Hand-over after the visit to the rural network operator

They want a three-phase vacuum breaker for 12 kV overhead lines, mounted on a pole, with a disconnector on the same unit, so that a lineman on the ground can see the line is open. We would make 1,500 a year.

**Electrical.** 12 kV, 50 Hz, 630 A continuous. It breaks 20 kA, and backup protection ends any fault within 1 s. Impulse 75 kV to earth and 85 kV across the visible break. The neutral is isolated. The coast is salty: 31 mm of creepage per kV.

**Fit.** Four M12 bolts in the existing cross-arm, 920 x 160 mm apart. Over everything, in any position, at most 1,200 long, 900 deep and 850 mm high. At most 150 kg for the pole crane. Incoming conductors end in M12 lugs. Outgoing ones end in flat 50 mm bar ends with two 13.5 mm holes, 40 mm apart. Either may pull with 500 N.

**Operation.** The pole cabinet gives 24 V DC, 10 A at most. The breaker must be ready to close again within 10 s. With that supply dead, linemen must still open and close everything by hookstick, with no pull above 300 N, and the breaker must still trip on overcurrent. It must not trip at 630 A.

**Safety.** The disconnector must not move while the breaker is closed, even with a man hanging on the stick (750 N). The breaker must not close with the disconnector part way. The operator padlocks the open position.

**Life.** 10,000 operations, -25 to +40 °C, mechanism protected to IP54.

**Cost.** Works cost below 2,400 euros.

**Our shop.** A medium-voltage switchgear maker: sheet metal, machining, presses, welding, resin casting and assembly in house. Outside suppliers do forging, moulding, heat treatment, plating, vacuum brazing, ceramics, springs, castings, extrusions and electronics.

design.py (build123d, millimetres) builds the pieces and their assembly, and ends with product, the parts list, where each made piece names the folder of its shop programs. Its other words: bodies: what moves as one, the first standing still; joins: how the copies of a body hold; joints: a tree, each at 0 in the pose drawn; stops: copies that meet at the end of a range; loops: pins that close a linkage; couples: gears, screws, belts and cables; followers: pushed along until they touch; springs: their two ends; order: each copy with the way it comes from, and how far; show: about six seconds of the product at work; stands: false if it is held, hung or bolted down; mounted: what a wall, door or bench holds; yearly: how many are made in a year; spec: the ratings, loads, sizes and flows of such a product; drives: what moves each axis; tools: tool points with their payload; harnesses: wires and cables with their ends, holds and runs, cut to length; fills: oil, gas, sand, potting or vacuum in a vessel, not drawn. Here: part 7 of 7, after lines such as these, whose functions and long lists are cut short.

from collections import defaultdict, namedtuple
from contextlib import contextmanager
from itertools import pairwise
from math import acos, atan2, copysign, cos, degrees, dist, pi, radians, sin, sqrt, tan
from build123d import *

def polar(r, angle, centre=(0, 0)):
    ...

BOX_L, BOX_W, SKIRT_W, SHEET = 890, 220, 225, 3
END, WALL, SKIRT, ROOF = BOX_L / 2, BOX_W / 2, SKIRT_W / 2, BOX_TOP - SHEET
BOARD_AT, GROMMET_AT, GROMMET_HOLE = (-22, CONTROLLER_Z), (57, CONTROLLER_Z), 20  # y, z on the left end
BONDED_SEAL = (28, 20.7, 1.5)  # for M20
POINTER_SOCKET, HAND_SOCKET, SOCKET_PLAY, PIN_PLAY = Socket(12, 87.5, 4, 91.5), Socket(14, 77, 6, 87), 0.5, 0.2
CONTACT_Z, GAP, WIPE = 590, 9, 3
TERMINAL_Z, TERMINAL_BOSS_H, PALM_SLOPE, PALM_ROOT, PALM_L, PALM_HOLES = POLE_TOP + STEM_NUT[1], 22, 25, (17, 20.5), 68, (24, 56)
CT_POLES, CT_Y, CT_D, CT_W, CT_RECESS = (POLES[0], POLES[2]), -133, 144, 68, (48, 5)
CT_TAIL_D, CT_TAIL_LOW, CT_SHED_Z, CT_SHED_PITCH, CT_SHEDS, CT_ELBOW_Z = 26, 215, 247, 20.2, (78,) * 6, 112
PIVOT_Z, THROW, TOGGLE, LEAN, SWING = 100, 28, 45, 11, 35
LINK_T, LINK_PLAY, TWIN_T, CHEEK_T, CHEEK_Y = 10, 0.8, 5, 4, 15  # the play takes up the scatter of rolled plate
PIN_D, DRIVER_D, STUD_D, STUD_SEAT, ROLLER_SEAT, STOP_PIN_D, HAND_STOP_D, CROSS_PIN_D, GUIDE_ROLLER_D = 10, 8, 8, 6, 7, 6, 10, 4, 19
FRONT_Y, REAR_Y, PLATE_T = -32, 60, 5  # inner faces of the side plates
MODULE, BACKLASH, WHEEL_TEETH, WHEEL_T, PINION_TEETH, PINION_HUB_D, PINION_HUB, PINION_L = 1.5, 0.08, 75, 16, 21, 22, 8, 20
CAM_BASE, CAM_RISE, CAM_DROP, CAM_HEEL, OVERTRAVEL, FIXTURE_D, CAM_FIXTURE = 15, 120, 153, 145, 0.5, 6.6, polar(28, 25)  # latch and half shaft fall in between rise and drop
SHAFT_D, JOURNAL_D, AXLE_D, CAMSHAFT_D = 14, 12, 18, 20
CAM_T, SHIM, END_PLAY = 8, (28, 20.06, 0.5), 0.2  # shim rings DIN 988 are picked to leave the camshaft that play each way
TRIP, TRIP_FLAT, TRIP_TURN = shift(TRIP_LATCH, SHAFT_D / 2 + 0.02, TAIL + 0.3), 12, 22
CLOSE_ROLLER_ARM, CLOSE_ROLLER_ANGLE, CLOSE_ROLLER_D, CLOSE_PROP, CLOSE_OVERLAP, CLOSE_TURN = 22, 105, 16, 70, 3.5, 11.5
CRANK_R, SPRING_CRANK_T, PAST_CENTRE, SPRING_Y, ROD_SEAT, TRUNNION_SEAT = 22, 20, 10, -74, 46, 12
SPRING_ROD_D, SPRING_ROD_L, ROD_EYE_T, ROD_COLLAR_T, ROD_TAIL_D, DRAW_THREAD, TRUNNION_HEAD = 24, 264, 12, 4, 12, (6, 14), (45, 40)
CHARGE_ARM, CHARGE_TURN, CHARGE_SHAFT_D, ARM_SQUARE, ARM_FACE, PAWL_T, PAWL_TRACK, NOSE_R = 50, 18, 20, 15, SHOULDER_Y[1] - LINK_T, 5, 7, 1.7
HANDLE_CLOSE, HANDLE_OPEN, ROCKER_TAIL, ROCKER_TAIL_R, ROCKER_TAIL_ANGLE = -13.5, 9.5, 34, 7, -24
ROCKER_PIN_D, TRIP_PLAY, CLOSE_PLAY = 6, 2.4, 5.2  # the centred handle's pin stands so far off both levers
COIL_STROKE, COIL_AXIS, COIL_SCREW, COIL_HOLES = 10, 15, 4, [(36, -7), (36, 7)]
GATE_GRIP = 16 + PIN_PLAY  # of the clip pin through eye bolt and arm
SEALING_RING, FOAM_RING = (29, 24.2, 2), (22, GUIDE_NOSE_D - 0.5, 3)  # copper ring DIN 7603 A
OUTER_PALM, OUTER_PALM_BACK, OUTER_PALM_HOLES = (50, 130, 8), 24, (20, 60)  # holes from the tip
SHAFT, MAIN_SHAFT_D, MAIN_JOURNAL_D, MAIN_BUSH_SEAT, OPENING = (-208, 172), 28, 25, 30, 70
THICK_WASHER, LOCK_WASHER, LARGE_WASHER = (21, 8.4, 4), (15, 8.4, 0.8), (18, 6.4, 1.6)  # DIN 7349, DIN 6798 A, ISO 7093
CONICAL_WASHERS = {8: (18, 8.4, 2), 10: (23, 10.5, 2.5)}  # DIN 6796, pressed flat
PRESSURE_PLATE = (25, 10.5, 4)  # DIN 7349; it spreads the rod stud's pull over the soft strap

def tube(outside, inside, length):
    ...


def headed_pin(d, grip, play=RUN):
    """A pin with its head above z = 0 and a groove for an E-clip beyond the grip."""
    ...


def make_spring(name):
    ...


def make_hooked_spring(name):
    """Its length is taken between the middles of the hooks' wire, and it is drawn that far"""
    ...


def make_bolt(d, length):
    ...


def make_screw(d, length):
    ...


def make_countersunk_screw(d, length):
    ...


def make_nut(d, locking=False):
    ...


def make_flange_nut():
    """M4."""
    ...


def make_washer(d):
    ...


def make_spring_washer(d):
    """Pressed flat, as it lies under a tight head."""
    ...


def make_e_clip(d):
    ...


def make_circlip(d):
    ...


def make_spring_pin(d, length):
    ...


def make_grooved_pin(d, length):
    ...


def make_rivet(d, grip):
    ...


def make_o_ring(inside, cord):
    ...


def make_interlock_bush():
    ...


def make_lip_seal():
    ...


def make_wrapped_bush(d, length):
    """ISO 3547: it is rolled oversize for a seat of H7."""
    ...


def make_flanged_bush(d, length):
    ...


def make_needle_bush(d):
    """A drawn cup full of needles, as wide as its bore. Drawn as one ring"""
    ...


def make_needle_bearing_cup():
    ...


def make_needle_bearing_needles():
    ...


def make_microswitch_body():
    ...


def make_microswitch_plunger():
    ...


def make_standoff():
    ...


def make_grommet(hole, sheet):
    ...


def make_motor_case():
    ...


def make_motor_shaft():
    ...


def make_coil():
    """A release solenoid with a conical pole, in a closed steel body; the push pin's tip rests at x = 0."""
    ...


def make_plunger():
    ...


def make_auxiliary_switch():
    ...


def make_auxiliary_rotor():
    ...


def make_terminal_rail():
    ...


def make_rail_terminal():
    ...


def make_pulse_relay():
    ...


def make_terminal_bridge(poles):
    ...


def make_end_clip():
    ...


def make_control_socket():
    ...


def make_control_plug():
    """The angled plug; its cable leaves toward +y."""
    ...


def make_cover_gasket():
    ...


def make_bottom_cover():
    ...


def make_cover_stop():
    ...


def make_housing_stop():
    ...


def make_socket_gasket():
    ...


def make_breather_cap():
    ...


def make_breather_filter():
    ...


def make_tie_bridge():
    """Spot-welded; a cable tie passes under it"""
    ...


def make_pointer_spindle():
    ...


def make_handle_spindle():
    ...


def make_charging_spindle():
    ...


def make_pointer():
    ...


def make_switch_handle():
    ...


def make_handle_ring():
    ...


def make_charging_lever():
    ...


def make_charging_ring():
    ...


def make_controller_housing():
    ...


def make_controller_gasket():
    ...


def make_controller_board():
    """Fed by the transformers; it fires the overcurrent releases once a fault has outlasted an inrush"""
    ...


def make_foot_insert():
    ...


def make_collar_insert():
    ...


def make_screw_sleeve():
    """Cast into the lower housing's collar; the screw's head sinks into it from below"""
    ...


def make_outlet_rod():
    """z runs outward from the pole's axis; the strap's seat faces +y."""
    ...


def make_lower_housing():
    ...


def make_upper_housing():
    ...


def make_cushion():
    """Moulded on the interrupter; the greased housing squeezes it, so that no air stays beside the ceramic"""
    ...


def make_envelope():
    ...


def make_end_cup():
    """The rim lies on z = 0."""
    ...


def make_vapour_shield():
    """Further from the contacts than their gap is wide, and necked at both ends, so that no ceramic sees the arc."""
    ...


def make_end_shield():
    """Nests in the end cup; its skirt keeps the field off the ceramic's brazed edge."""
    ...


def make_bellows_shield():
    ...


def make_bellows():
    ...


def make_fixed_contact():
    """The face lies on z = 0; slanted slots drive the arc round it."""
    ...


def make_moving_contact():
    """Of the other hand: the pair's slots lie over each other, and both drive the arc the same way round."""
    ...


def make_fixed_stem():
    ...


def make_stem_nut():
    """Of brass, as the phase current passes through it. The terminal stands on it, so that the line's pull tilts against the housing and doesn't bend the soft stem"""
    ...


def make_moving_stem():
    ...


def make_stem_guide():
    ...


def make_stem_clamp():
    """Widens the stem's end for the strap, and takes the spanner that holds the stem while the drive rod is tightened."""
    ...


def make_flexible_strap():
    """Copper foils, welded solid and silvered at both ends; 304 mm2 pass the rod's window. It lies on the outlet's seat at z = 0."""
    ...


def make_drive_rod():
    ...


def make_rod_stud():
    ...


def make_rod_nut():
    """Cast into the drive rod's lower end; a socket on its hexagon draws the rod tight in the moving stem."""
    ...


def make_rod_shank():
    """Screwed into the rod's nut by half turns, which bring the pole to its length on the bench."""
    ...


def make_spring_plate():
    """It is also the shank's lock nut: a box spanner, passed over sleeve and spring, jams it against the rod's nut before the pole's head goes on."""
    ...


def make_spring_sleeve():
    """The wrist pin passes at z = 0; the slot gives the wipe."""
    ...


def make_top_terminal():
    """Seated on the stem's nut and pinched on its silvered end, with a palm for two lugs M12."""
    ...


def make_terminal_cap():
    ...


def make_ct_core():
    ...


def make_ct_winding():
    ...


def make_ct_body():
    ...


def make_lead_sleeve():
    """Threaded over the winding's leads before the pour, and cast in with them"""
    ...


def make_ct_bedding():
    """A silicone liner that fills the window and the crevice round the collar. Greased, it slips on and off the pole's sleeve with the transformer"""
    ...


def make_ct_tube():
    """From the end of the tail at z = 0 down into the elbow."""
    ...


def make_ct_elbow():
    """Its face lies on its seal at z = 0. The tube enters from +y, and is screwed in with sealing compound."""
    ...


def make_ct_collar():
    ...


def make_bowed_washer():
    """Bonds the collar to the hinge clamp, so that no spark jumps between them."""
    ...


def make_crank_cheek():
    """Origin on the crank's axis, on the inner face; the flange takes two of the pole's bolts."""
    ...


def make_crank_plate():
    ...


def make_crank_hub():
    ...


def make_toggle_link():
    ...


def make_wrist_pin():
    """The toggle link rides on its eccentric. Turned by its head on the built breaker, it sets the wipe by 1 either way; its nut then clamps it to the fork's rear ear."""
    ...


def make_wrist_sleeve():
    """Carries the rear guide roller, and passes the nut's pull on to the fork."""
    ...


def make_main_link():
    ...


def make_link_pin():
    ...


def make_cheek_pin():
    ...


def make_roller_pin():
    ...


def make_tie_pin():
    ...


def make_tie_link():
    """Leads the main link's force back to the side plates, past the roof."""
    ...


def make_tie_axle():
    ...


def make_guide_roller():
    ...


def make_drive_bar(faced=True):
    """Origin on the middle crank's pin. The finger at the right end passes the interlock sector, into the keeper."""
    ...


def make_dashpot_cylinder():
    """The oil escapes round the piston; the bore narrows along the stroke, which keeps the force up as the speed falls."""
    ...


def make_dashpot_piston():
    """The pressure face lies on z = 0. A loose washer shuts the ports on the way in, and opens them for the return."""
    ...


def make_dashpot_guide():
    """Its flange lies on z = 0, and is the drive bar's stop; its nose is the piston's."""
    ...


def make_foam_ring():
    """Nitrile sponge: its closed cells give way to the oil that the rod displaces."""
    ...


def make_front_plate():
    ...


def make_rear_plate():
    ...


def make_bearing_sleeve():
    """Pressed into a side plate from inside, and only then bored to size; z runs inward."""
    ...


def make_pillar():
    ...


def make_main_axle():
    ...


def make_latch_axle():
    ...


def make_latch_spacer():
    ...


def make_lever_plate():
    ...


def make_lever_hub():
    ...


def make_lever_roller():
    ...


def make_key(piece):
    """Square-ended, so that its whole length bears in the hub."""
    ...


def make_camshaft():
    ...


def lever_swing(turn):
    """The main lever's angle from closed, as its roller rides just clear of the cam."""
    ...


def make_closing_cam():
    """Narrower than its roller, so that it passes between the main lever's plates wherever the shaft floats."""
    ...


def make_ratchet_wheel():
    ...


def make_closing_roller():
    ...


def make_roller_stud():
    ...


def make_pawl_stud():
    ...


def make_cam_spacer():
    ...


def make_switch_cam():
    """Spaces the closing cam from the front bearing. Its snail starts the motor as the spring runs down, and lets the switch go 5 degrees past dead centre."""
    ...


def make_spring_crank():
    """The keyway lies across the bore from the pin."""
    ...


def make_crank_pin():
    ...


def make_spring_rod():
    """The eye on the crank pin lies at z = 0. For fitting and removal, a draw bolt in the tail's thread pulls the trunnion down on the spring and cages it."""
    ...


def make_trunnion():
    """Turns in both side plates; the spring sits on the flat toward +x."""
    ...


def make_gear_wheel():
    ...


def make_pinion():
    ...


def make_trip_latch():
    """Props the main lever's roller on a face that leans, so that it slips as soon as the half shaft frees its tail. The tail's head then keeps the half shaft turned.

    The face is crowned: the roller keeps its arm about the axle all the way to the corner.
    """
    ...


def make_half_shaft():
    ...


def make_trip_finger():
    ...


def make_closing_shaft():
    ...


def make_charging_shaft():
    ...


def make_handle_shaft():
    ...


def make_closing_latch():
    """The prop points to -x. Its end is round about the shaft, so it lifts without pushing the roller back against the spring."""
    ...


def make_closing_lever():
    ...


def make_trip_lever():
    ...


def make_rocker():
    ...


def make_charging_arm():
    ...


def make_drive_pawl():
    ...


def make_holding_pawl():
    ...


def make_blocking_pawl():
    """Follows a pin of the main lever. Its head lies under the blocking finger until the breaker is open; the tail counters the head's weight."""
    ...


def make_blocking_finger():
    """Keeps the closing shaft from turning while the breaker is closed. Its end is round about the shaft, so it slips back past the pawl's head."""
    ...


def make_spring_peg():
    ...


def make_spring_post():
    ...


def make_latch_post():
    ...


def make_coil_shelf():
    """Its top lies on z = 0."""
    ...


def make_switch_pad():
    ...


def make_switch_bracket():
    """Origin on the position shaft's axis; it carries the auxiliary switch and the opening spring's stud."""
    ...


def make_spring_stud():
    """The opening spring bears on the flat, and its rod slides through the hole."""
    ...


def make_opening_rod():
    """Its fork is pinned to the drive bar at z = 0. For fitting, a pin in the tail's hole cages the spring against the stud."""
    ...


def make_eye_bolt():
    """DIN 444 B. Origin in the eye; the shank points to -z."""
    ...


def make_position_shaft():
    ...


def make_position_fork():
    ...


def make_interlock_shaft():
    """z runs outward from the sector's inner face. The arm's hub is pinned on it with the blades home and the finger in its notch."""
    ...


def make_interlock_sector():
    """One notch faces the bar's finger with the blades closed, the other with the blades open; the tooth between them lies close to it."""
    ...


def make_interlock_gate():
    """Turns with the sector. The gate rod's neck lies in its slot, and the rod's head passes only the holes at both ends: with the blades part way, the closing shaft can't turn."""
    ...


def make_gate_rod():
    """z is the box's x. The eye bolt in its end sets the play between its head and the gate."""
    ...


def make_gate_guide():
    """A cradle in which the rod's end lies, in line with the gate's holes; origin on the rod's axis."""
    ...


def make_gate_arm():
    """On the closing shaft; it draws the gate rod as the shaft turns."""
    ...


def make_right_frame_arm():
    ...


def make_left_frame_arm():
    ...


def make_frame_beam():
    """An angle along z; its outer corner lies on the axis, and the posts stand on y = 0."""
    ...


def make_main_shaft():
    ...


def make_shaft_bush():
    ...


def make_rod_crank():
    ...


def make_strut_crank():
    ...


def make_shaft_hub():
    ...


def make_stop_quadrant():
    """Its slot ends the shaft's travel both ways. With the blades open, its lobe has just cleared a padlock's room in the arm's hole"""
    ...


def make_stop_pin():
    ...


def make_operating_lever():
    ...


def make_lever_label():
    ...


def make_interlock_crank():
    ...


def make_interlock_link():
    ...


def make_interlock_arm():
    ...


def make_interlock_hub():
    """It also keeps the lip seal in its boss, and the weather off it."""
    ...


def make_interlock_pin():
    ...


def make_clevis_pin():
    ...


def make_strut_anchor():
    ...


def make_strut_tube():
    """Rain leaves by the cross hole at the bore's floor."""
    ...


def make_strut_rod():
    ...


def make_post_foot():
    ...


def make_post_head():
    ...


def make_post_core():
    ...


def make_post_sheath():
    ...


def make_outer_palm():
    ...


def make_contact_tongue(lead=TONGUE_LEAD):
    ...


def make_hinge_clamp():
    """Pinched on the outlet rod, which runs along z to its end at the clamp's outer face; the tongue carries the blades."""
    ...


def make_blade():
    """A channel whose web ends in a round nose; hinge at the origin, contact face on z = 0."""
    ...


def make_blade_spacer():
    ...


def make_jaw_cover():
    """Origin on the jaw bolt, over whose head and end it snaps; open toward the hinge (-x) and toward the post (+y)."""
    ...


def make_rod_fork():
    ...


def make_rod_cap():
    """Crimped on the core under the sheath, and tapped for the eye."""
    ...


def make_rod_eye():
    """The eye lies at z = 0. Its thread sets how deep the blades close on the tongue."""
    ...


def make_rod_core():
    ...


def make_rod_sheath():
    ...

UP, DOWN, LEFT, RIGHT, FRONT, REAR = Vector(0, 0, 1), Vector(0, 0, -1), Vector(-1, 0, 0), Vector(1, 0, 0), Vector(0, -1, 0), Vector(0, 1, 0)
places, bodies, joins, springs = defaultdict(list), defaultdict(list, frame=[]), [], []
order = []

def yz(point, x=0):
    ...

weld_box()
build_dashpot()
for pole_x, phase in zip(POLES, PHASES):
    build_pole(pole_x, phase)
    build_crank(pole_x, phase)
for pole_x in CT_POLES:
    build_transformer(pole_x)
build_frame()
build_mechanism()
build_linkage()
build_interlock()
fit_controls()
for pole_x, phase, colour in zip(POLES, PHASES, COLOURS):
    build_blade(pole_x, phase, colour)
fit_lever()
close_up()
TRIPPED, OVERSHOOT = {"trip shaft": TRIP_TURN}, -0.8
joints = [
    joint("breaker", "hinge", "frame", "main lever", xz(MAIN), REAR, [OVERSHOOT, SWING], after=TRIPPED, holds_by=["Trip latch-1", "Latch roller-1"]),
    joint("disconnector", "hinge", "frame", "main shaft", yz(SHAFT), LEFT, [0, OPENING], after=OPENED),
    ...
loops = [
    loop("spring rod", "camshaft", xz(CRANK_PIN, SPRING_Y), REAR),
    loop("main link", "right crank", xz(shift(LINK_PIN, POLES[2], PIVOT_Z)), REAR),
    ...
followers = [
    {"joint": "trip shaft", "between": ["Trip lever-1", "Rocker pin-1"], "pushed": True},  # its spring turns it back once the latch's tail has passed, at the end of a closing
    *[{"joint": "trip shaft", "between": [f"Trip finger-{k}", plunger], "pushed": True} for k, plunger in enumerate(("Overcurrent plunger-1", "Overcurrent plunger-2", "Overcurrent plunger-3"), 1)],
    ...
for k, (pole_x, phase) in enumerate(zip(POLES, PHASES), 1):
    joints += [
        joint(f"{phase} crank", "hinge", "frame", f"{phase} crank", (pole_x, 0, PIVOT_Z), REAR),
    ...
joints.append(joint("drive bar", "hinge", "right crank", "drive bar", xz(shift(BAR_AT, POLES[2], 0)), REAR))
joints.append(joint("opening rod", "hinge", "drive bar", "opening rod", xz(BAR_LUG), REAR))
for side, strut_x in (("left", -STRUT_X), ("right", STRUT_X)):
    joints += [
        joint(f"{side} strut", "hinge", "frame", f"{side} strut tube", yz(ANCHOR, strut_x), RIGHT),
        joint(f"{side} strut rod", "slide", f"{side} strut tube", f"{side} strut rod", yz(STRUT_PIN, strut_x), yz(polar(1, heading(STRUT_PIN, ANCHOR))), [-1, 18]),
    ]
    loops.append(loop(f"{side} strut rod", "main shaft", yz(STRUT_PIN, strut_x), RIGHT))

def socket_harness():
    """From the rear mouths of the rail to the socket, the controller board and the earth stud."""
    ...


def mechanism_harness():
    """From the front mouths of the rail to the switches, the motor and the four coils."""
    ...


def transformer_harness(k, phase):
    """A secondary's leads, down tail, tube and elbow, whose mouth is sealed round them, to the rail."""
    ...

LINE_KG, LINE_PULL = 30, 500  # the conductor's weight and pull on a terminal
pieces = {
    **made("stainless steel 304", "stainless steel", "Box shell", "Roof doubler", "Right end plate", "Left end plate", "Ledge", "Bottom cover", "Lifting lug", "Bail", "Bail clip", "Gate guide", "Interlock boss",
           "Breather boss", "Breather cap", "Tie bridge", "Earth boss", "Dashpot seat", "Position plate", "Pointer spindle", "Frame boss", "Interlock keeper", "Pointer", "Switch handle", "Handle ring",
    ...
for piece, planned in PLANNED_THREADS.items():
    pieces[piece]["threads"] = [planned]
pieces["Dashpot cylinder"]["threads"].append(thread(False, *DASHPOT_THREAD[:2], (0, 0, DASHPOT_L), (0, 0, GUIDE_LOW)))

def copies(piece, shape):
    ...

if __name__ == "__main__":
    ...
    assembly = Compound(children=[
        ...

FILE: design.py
        *copies("Lip seal", make_lip_seal()),  # Lip seal
        *copies("Interlock bush", make_interlock_bush()),  # Interlock bush
        *copies("Bonded seal", tube(*BONDED_SEAL)),  # Bonded seal
        *copies("Breather cap", make_breather_cap()),  # Breather cap
        *copies("Dashpot cylinder", make_dashpot_cylinder()),  # Dashpot cylinder
        *copies("Dashpot spring", make_spring("Dashpot spring")),  # Dashpot spring
        *copies("Dashpot piston", make_dashpot_piston()),  # Dashpot piston
        *copies("Dashpot guide", make_dashpot_guide()),  # Dashpot guide
        *copies("O-ring 8x2", make_o_ring(8, 2)),  # O-ring 8x2
        *copies("Sealing ring", tube(*SEALING_RING)),  # Sealing ring
        *copies("Foam ring", make_foam_ring()),  # Foam ring
        *copies("Grommet", make_grommet(GROMMET_HOLE, SHEET)),  # Grommet
        *copies("Plate grommet", make_grommet(GROMMET_HOLE, PLATE_T)),  # Plate grommet
        *copies("Tie bridge", make_tie_bridge()),  # Tie bridge
        *copies("Breather filter", make_breather_filter()),  # Breather filter
        *copies("Foot insert", make_foot_insert()),  # Foot insert
        *copies("Screw sleeve", make_screw_sleeve()),  # Screw sleeve
        *copies("Outlet rod", make_outlet_rod()),  # Outlet rod
        *copies("Lower housing", make_lower_housing()),  # Lower housing
        *copies("Flexible strap", make_flexible_strap()),  # Flexible strap
        *copies("Conical washer M8", tube(*CONICAL_WASHERS[8])),  # Conical washer M8
        *copies("Bolt M8x20", make_bolt(8, 20)),  # Bolt M8x20
        *copies("Washer M8", make_washer(8)),  # Washer M8
        *copies("Split washer M8", make_spring_washer(8)),  # Split washer M8
        *copies("Split washer M10", make_spring_washer(10)),  # Split washer M10
        *copies("Split washer M12", make_spring_washer(12)),  # Split washer M12
        *copies("O-ring 94x2", make_o_ring(94, 2)),  # O-ring 94x2
        *copies("Collar insert", make_collar_insert()),  # Collar insert
        *copies("Upper housing", make_upper_housing()),  # Upper housing
        *copies("Envelope", make_envelope()),  # Envelope
        *copies("Vapour shield", make_vapour_shield()),  # Vapour shield
        *copies("Fixed stem", make_fixed_stem()),  # Fixed stem
        *copies("End cup", make_end_cup()),  # End cup
        *copies("End shield", make_end_shield()),  # End shield
        *copies("Fixed contact", make_fixed_contact()),  # Fixed contact
        *copies("Moving contact", make_moving_contact()),  # Moving contact
        *copies("Moving stem", make_moving_stem()),  # Moving stem
        *copies("Bellows shield", make_bellows_shield()),  # Bellows shield
        *copies("Bellows", make_bellows()),  # Bellows
        *copies("Stem guide", make_stem_guide()),  # Stem guide
        *copies("Stem clamp", make_stem_clamp()),  # Stem clamp
        *copies("Screw M6x30", make_screw(6, 30)),  # Screw M6x30
        *copies("O-ring 20x2.5", make_o_ring(20, 2.5)),  # O-ring 20x2.5
        *copies("Thin nut M20", make_nut(20)),  # Thin nut M20
        *copies("Stem nut", make_stem_nut()),  # Stem nut
        *copies("Cushion", make_cushion()),  # Cushion
        *copies("Screw M8x40", make_screw(8, 40)),  # Screw M8x40
        *copies("Rod stud", make_rod_stud()),  # Rod stud
        *copies("Rod nut", make_rod_nut()),  # Rod nut
        *copies("Rod shank", make_rod_shank()),  # Rod shank
        *copies("Drive rod", make_drive_rod()),  # Drive rod
        *copies("Thick washer M10", tube(*PRESSURE_PLATE)),  # Thick washer M10
        *copies("Conical washer M10", tube(*CONICAL_WASHERS[10])),  # Conical washer M10
        *copies("Spring plate", make_spring_plate()),  # Spring plate
        *copies("Contact spring", make_spring("Contact spring")),  # Contact spring
        *copies("Spring sleeve", make_spring_sleeve()),  # Spring sleeve
        *copies("Wipe pin", make_grooved_pin(6, 24)),  # Wipe pin
        *copies("O-ring 136x3", make_o_ring(136, 3)),  # O-ring 136x3
        *copies("Top terminal", make_top_terminal()),  # Top terminal
        *copies("Bolt M8x25", make_bolt(8, 25)),  # Bolt M8x25
        *copies("Crank hub", make_crank_hub()),  # Crank hub
        *copies("Crank plate", make_crank_plate()),  # Crank plate
        *copies("Crank bush", make_wrapped_bush(PIN_D, 12)),  # Crank bush
        *copies("Toggle link", make_toggle_link()),  # Toggle link
        *copies("Link pin", make_link_pin()),  # Link pin
        *copies("E-clip 8", make_e_clip(8)),  # E-clip 8
        *copies("Crank cheek", make_crank_cheek()),  # Crank cheek
        *copies("Cheek pin", make_cheek_pin()),  # Cheek pin
        *copies("Washer M10", make_washer(10)),  # Washer M10
        *copies("Bolt M10x35", make_bolt(10, 35)),  # Bolt M10x35
        *copies("Guide roller", make_guide_roller()),  # Guide roller
        *copies("Wrist pin", make_wrist_pin()),  # Wrist pin
        *copies("Wrist sleeve", make_wrist_sleeve()),  # Wrist sleeve
        *copies("CT core", make_ct_core()),  # CT core
        *copies("CT winding", make_ct_winding()),  # CT winding
        *copies("CT tube", make_ct_tube()),  # CT tube
        *copies("CT body", make_ct_body()),  # CT body
        *copies("CT elbow", make_ct_elbow()),  # CT elbow
        *copies("Lead sleeve", make_lead_sleeve()),  # Lead sleeve
        *copies("CT bedding", make_ct_bedding()),  # CT bedding
        *copies("Bowed spring washer", make_bowed_washer()),  # Bowed spring washer
        *copies("CT collar", make_ct_collar()),  # CT collar
        *copies("Main shaft", make_main_shaft()),  # Main shaft
        *copies("Rod crank", make_rod_crank()),  # Rod crank
        *copies("Strut crank", make_strut_crank()),  # Strut crank
        *copies("Stop quadrant", make_stop_quadrant()),  # Stop quadrant
        *copies("Left frame arm", make_left_frame_arm()),  # Left frame arm
        *copies("Right frame arm", make_right_frame_arm()),  # Right frame arm
        *copies("Frame beam", make_frame_beam()),  # Frame beam
        *copies("Stop pin", make_stop_pin()),  # Stop pin
        *copies("Shaft bush", make_shaft_bush()),  # Shaft bush
        *copies("Circlip 25", make_circlip(25)),  # Circlip 25
        *copies("Strut anchor", make_strut_anchor()),  # Strut anchor
        *copies("Bolt M10x20", make_bolt(10, 20)),  # Bolt M10x20
        *copies("Strut tube", make_strut_tube()),  # Strut tube
        *copies("Strut spring", make_spring("Strut spring")),  # Strut spring
        *copies("Strut rod", make_strut_rod()),  # Strut rod
        *copies("Clevis pin", make_clevis_pin()),  # Clevis pin
        *copies("E-clip 7", make_e_clip(7)),  # E-clip 7

        *copies("Nut M10", make_nut(10)),  # Nut M10
        *copies("Rear plate", make_rear_plate()),  # Rear plate
        *copies("Bearing sleeve", make_bearing_sleeve()),  # Bearing sleeve
        *copies("Needle cup", make_needle_bearing_cup()),  # Needle cup
        *copies("Needle cage", make_needle_bearing_needles()),  # Needle cage
        *copies("Flanged bush", make_flanged_bush(JOURNAL_D, 7)),  # Flanged bush
        *copies("Charging bush", make_flanged_bush(HAND_SOCKET.d, 12)),  # Charging bush
        *copies("Lever stop", make_grooved_pin(6, 20)),  # Lever stop
        *copies("Hand stop", make_grooved_pin(10, 16)),  # Hand stop
        *copies("Spring post", make_spring_post()),  # Spring post
        *copies("Shunt coil", make_coil()),  # Shunt coil
        *copies("Shunt plunger", make_plunger()),  # Shunt plunger
        *copies("Screw M4x10", make_screw(4, 10)),  # Screw M4x10
        *copies("Pillar", make_pillar()),  # Pillar
        *copies("Camshaft", make_camshaft()),  # Camshaft
        *copies("Key", make_key("Key")),  # Key
        *copies("Cam key", make_key("Cam key")),  # Cam key
        *copies("Shim ring", tube(*SHIM)),  # Shim ring
        *copies("Wheel key", make_key("Wheel key")),  # Wheel key
        *copies("Crank key", make_key("Crank key")),  # Crank key
        *copies("Closing cam", make_closing_cam()),  # Closing cam
        *copies("Switch cam", make_switch_cam()),  # Switch cam
        *copies("Spring pin 4x24", make_spring_pin(4, 24)),  # Spring pin 4x24
        *copies("Cam spacer", make_cam_spacer()),  # Cam spacer
        *copies("Ratchet wheel", make_ratchet_wheel()),  # Ratchet wheel
        *copies("Closing roller", make_closing_roller()),  # Closing roller
        *copies("Needle bush 8", make_needle_bush(STUD_D)),  # Needle bush 8
        *copies("Roller stud", make_roller_stud()),  # Roller stud
        *copies("Main axle", make_main_axle()),  # Main axle
        *copies("Lever hub", make_lever_hub()),  # Lever hub
        *copies("Lever plate", make_lever_plate()),  # Lever plate
        *copies("Lever bush", make_wrapped_bush(AXLE_D, 20)),  # Lever bush
        *copies("Cam roller", make_lever_roller()),  # Cam roller
        *copies("Latch roller", make_lever_roller()),  # Latch roller
        *copies("Needle bush 10", make_needle_bush(PIN_D)),  # Needle bush 10
        *copies("Roller pin", make_roller_pin()),  # Roller pin
        *copies("Main link", make_main_link()),  # Main link
        *copies("Circlip 18", make_circlip(18)),  # Circlip 18
        *copies("Holding pawl", make_holding_pawl()),  # Holding pawl
        *copies("Blocking pin", make_grooved_pin(6, 40)),  # Blocking pin
        *copies("Blocking pawl", make_blocking_pawl()),  # Blocking pawl
        *copies("Blocking finger", make_blocking_finger()),  # Blocking finger
        *copies("Spring peg", make_spring_peg()),  # Spring peg
        *copies("Trip latch", make_trip_latch()),  # Trip latch
        *copies("Latch bush", make_wrapped_bush(SHAFT_D, LINK_T)),  # Latch bush
        *copies("Latch spacer", make_latch_spacer()),  # Latch spacer
        *copies("Latch axle", make_latch_axle()),  # Latch axle
        *copies("Tie axle", make_tie_axle()),  # Tie axle
        *copies("Tie link", make_tie_link()),  # Tie link
        *copies("Tie pin", make_tie_pin()),  # Tie pin
        *copies("Half shaft", make_half_shaft()),  # Half shaft
        *copies("Trip finger", make_trip_finger()),  # Trip finger
        *copies("Countersunk screw M3x10", make_countersunk_screw(3, 10)),  # Countersunk screw M3x10
        *copies("Countersunk screw M4x10", make_countersunk_screw(4, 10)),  # Countersunk screw M4x10
        *copies("Closing shaft", make_closing_shaft()),  # Closing shaft
        *copies("Closing latch", make_closing_latch()),  # Closing latch
        *copies("Charging shaft", make_charging_shaft()),  # Charging shaft
        *copies("Charging arm", make_charging_arm()),  # Charging arm
        *copies("Drive pawl", make_drive_pawl()),  # Drive pawl
        *copies("Pawl stud", make_pawl_stud()),  # Pawl stud
        *copies("Lever spring", make_hooked_spring("Lever spring")),  # Lever spring
        *copies("Return spring", make_hooked_spring("Return spring")),  # Return spring
        *copies("Latch spring", make_hooked_spring("Latch spring")),  # Latch spring
        *copies("Release spring", make_hooked_spring("Release spring")),  # Release spring
        *copies("Latch post", make_latch_post()),  # Latch post
        *copies("Front plate", make_front_plate()),  # Front plate
        *copies("Switch pad", make_switch_pad()),  # Switch pad
        *copies("Microswitch", make_microswitch_body()),  # Microswitch
        *copies("Microswitch plunger", make_microswitch_plunger()),  # Microswitch plunger
        *copies("Screw M3x18", make_screw(3, 18)),  # Screw M3x18
        *copies("Coil shelf", make_coil_shelf()),  # Coil shelf
        *copies("Overcurrent coil", make_coil()),  # Overcurrent coil
        *copies("Overcurrent plunger", make_plunger()),  # Overcurrent plunger
        *copies("Screw M4x8", make_screw(4, 8)),  # Screw M4x8
        *copies("Screw M5x16", make_screw(5, 16)),  # Screw M5x16
        *copies("Lock nut M5", make_nut(5, locking=True)),  # Lock nut M5
        *copies("Motor case", make_motor_case()),  # Motor case
        *copies("Motor shaft", make_motor_shaft()),  # Motor shaft
        *copies("Countersunk screw M5x12", make_countersunk_screw(5, 12)),  # Countersunk screw M5x12
        *copies("Handle shaft", make_handle_shaft()),  # Handle shaft
        *copies("Rocker", make_rocker()),  # Rocker
        *copies("Spring pin 4x20", make_spring_pin(4, 20)),  # Spring pin 4x20
        *copies("Rocker pin", make_grooved_pin(ROCKER_PIN_D, 16)),  # Rocker pin
        *copies("Closing lever", make_closing_lever()),  # Closing lever
        *copies("Trip lever", make_trip_lever()),  # Trip lever
        *copies("Gear wheel", make_gear_wheel()),  # Gear wheel
        *copies("Circlip 20", make_circlip(20)),  # Circlip 20
        *copies("Pinion", make_pinion()),  # Pinion
        *copies("Spring crank", make_spring_crank()),  # Spring crank
        *copies("Crank pin", make_crank_pin()),  # Crank pin
        *copies("Spring rod", make_spring_rod()),  # Spring rod
        *copies("Eye bush", make_wrapped_bush(JOURNAL_D, ROD_EYE_T)),  # Eye bush
        *copies("Closing spring", make_spring("Closing spring")),  # Closing spring
        *copies("Trunnion", make_trunnion()),  # Trunnion
        *copies("Circlip 12", make_circlip(12)),  # Circlip 12
        *copies("Nut M8", make_nut(8)),  # Nut M8
        *copies("Terminal rail", make_terminal_rail()),  # Terminal rail
        *copies("Terminal bridge 2", make_terminal_bridge(2)),  # Terminal bridge 2
        *copies("Terminal bridge 3", make_terminal_bridge(3)),  # Terminal bridge 3
        *copies("Pulse relay", make_pulse_relay()),  # Pulse relay
        *copies("End clip", make_end_clip()),  # End clip
        *copies("Rail terminal", make_rail_terminal()),  # Rail terminal
        *copies("Flange nut M4", make_flange_nut()),  # Flange nut M4
        *copies("Switch bracket", make_switch_bracket()),  # Switch bracket
        *copies("Spring stud", make_spring_stud()),  # Spring stud
        *copies("Eye bolt", make_eye_bolt()),  # Eye bolt
        *copies("Nut M6", make_nut(6)),  # Nut M6
        *copies("Gate arm", make_gate_arm()),  # Gate arm
        *copies("Gate rod", make_gate_rod()),  # Gate rod
        *copies("Gate guide", make_gate_guide()),  # Gate guide
        *copies("Interlock gate", make_interlock_gate()),  # Interlock gate
        *copies("Auxiliary switch", make_auxiliary_switch()),  # Auxiliary switch
        *copies("Auxiliary rotor", make_auxiliary_rotor()),  # Auxiliary rotor
        *copies("Position shaft", make_position_shaft()),  # Position shaft
        *copies("Spring pin 3x12", make_spring_pin(3, 12)),  # Spring pin 3x12
        *copies("Position fork", make_position_fork()),  # Position fork
        *copies("Opening spring", make_spring("Opening spring")),  # Opening spring
        *copies("Opening rod", make_opening_rod()),  # Opening rod
        *copies("Drive bar", make_drive_bar()),  # Drive bar
        *copies("Fork pin", make_grooved_pin(8, 30)),  # Fork pin
        *copies("Interlock sector", make_interlock_sector()),  # Interlock sector
        *copies("Interlock shaft", make_interlock_shaft()),  # Interlock shaft
        *copies("O-ring 16x2.5", make_o_ring(16, 2.5)),  # O-ring 16x2.5
        *copies("Pointer spindle", make_pointer_spindle()),  # Pointer spindle
        *copies("Pointer", make_pointer()),  # Pointer
        *copies("Large washer M6", tube(*LARGE_WASHER)),  # Large washer M6
        *copies("Split washer M6", make_spring_washer(6)),  # Split washer M6
        *copies("Thick washer M8", tube(*THICK_WASHER)),  # Thick washer M8
        *copies("Lock washer M8", tube(*LOCK_WASHER)),  # Lock washer M8
        *copies("Bolt M6x12", make_bolt(6, 12)),  # Bolt M6x12
        *copies("Handle spindle", make_handle_spindle()),  # Handle spindle
        *copies("Clip pin 4x20", headed_pin(4, 20 + PIN_PLAY)),  # Clip pin 4x20
        *copies("Clip pin 6x16", headed_pin(6, GATE_GRIP)),  # Clip pin 6x16
        *copies("Clip pin 6x20", headed_pin(6, 20 + PIN_PLAY)),  # Clip pin 6x20
        *copies("E-clip 3.2", make_e_clip(3.2)),  # E-clip 3.2
        *copies("E-clip 5", make_e_clip(5)),  # E-clip 5
        *copies("Switch handle", make_switch_handle()),  # Switch handle
        *copies("Handle ring", make_handle_ring()),  # Handle ring
        *copies("Charging spindle", make_charging_spindle()),  # Charging spindle
        *copies("Charging lever", make_charging_lever()),  # Charging lever
        *copies("Charging ring", make_charging_ring()),  # Charging ring
        *copies("Control socket", make_control_socket()),  # Control socket
        *copies("Socket gasket", make_socket_gasket()),  # Socket gasket
        *copies("Control plug", make_control_plug()),  # Control plug
        *copies("Washer M12", make_washer(12)),  # Washer M12
        *copies("Bolt M12x20", make_bolt(12, 20)),  # Bolt M12x20
        *copies("Standoff", make_standoff()),  # Standoff
        *copies("Controller board", make_controller_board()),  # Controller board
        *copies("Post core", make_post_core()),  # Post core
        *copies("Post foot", make_post_foot()),  # Post foot
        *copies("Post head", make_post_head()),  # Post head
        *copies("Post sheath", make_post_sheath()),  # Post sheath
        *copies("Outer palm", make_outer_palm()),  # Outer palm
        *copies("Contact tongue", make_contact_tongue()),  # Contact tongue
        *copies("Screw M6x16", make_screw(6, 16)),  # Screw M6x16
        *copies("Bolt M12x25", make_bolt(12, 25)),  # Bolt M12x25
        *copies("Hinge clamp", make_hinge_clamp()),  # Hinge clamp
        *copies("Rod core", make_rod_core()),  # Rod core
        *copies("Rod fork", make_rod_fork()),  # Rod fork
        *copies("Rod cap", make_rod_cap()),  # Rod cap
        *copies("Rod eye", make_rod_eye()),  # Rod eye
        *copies("Rod sheath", make_rod_sheath()),  # Rod sheath
        *copies("Blade", make_blade()),  # Blade
        *copies("Blade spacer", make_blade_spacer()),  # Blade spacer
        *copies("Hinge spring", make_spring("Hinge spring")),  # Hinge spring
        *copies("Bolt M8x65", make_bolt(8, 65)),  # Bolt M8x65
        *copies("Lock nut M8", make_nut(8, locking=True)),  # Lock nut M8
        *copies("Jaw spring", make_spring("Jaw spring")),  # Jaw spring
        *copies("Bolt M8x50", make_bolt(8, 50)),  # Bolt M8x50
        *copies("Red jaw cover", make_jaw_cover()),  # Red jaw cover
        *copies("Green jaw cover", make_jaw_cover()),  # Green jaw cover
        *copies("Yellow jaw cover", make_jaw_cover()),  # Yellow jaw cover
        *copies("Shaft hub", make_shaft_hub()),  # Shaft hub
        *copies("Interlock crank", make_interlock_crank()),  # Interlock crank
        *copies("Interlock link", make_interlock_link()),  # Interlock link
        *copies("Interlock arm", make_interlock_arm()),  # Interlock arm
        *copies("Interlock hub", make_interlock_hub()),  # Interlock hub
        *copies("Interlock pin", make_interlock_pin()),  # Interlock pin
        *copies("Operating lever", make_operating_lever()),  # Operating lever
        *copies("Open label", make_lever_label()),  # Open label
        *copies("Rivet", make_rivet(3, 7)),  # Rivet
        *copies("Close label", make_lever_label()),  # Close label
        *copies("Spring pin 8x40", make_spring_pin(8, 40)),  # Spring pin 8x40
        *copies("Controller gasket", make_controller_gasket()),  # Controller gasket
        *copies("Controller housing", make_controller_housing()),  # Controller housing
        *copies("Housing stop", make_housing_stop()),  # Housing stop
        *copies("Washer M5", make_washer(5)),  # Washer M5
        *copies("Cover gasket", make_cover_gasket()),  # Cover gasket
        *copies("Bottom cover", make_bottom_cover()),  # Bottom cover
        *copies("Cover stop", make_cover_stop()),  # Cover stop
        *copies("Red cap", make_terminal_cap()),  # Red cap
        *copies("Green cap", make_terminal_cap()),  # Green cap
        *copies("Yellow cap", make_terminal_cap()),  # Yellow cap
    ])


product = {
    "name": "Outdoor vacuum breaker with disconnector, 12 kV 630 A",
    "yearly": 1500,
    "pieces": pieces,
    "bodies": bodies,
    "joins": joins,
    "joints": joints,
    "loops": loops,
    "followers": followers,
    "springs": springs,
    # The gears always turn together; the motor's freewheel lets the spring and the hand lever overrun its rotor
    "couples": [{"follows": "motor", "drive": "charge", "ratio": -WHEEL_TEETH / PINION_TEETH, "between": ["Pinion-1", "Gear wheel-1"]}],
    "stops": [
        {"joint": "breaker", "at": SWING, "between": ["Drive bar-1", "Dashpot guide-1"]},
        {"joint": "dashpot", "at": 0, "between": ["Dashpot piston-1", "Dashpot guide-1"]},
        *[{"joint": "disconnector", "at": at, "between": ["Stop quadrant-1", "Stop pin-1"]} for at in (0, OPENING)],
        *[{"joint": "charging lever", "at": at, "between": ["Charging arm-1", f"Hand stop-{k}"]} for k, at in enumerate((0, CHARGE_TURN), 1)],
        *[{"joint": "handle", "at": at, "between": ["Rocker-1", f"Hand stop-{k}"]} for k, at in enumerate((HANDLE_CLOSE, HANDLE_OPEN), 3)],
        *[{"joint": "closing latch", "at": at, "between": ["Closing lever-1", f"Lever stop-{k}"]} for k, at in enumerate((0, CLOSE_TURN), 1)],
        *[{"joint": "trip shaft", "at": at, "between": ["Trip lever-1", f"Lever stop-{k}"]} for k, at in enumerate((0, TRIP_TURN), 3)],
    ],
    "drives": [
        {"joint": "charge", "by": ["Motor case-1", "Motor shaft-1"], "rated": 34, "peak": 42, "speed": 45},
        {"joint": "closing coil", "by": ["Shunt coil-1", "Shunt plunger-1"], "rated": 40, "peak": 40, "speed": 1000},
        {"joint": "opening coil", "by": ["Overcurrent coil-3", "Overcurrent plunger-3"], "rated": 30, "peak": 30, "speed": 1000},
        *[{"joint": f"{side} overcurrent coil", "by": [f"Overcurrent coil-{k}", f"Overcurrent plunger-{k}"], "rated": 30, "peak": 30, "speed": 1000} for k, side in enumerate(("left", "right"), 1)],
    ],
    "tools": [
        *[{"on": f"Outer palm-{k}", "at": (place * Pos(0, OUTER_PALM_BACK - OUTER_PALM[1] + OUTER_PALM_HOLES[0])).position, "payload_kg": LINE_KG} for k, place in enumerate(places["Outer palm"], 1)],
        *[{"on": f"Top terminal-{k}", "at": (place * Pos(0, *polar(PALM_HOLES[1], PALM_SLOPE, PALM_ROOT))).position, "payload_kg": LINE_KG} for k, place in enumerate(places["Top terminal"], 1)],
    ],
    # Main circuit, 12 kV 630 A, each phase: top terminal, fixed stem, contacts, moving stem, strap, outlet rod, hinge clamp, blades, tongue, outer palm.
    # Control supply, 24 V DC 10 A, from the feeder controller on the pole, which fuses it, through the 14-pin plug to the rail terminals:
    #   charging motor, 2.2 A and never above 3.5 A, from +24 V through the microswitch's make contact to 0 V; once the spring is charged, the break contact shorts the motor,
    #   which brakes it before its rotor can run into the closing latch, and reports the charge with +24 V;
    #   closing coil, 7.5 A, through that break contact, the pulse relay and a break contact of the auxiliary switch: a command gives one pulse of 0.1 s
    #   however long it is held, so the breaker can't pump; opening coil, 5 A, through a make contact; two more contacts report open and closed.
    # Current transformers, 800/5 A: through tail, tube and elbow to the rail terminals and the controller, which they also feed; the star point is earthed.
    #   The controller fires the overcurrent coils from its store, at 400 to 1000 A (800 as delivered) after 40 to 640 ms, and at once from 4800 A.
    "fills": [*[{"in": f"Envelope-{k}", "of": "vacuum", "litres": 0.35} for k in (1, 2, 3)], {"in": "Dashpot cylinder-1", "of": "low-temperature hydraulic oil VG 15", "litres": 0.007}],
    "harnesses": [transformer_harness(1, "A"), transformer_harness(2, "C"), mechanism_harness(), socket_harness()],
    "order": order,
    "show": [
        {"move": {"handle": HANDLE_OPEN}, "seconds": 0.4},
        {"move": {"breaker": SWING}, "seconds": 0.3},
        {"move": {"disconnector": OPENING, "handle": 0}, "seconds": 1.5},
        {"move": {"disconnector": 0}, "seconds": 1.5},
        {"move": {"closing coil": COIL_STROKE}, "seconds": 0.2},
        *[{"move": {"charge": turn, "breaker": max(lever_swing(turn), OVERSHOOT)}, "seconds": 0.04, "steady": True} for turn in range(10, CAM_RISE + 1, 10)],
        {"move": {"charge": CAM_DROP, "trip shaft": 0}, "seconds": 0.1, "steady": True},
        {"move": {"charge": 180 - PAST_CENTRE, "closing coil": 0}, "seconds": 0.1, "steady": True},
        {"move": {"charge": 340, "breaker": 0}, "seconds": 1, "steady": True},
        {"move": {"charge": 360, "charging lever": CHARGE_TURN}, "seconds": 0.4},
        {"move": {"charging lever": 0}, "seconds": 0.3},
    ],
    "stands": False,
    "mounted": ["Left end plate-1", "Right end plate-1"],
    "spec": {
        "volts": 12000, "amps": 630, "hz": 50, "ka": 20, "bil_kv": 75, "watts_lost": 143, "ip": "IP54",
        "grams": 128000,
        "size": [None, 790, 735],
        "mates": [
            *[[f"Outer palm-{k}", "bar end 50", (place * Pos(0, OUTER_PALM_BACK - OUTER_PALM[1] + OUTER_PALM_HOLES[0], OUTER_PALM[2])).position, place.z_axis.direction] for k, place in enumerate(places["Outer palm"], 1)],
            *[[f"Top terminal-{k}", "lug M12", (place * Pos(0, *polar(PALM_HOLES[1], PALM_SLOPE, PALM_ROOT))).position, yz(polar(1, 90 + PALM_SLOPE))] for k, place in enumerate(places["Top terminal"], 1)],
            *[["Box shell-1", "gland hole M20", (x, -WALL, CT_ELBOW_Z), FRONT] for x in CT_POLES],
            ["Terminal rail-1", "DIN rail"],
        ],
        "work": [
            {"drive": "breaker", "by": "spring", "out": "middle contact", "travel": GAP},
            {"drive": "disconnector", "by": "arm", "out": "middle blade", "travel": 52},  # through a hookstick
            {"drive": "opening coil", "by": "motor", "out": "trip shaft", "travel": TRIP_TURN - 1, "rated": 30},
            {"drive": "charge", "by": "motor", "out": "spring rod", "travel": 2 * CRANK_R, "rated": 34000},
        ],
        "loads": [
            {"on": "Outer palm-2", "newtons": LINE_PULL, "way": FRONT},
            {"on": "Top terminal-2", "newtons": LINE_PULL, "way": REAR},
            {"joint": "disconnector", "newtons": 250},
        ],
    },
}
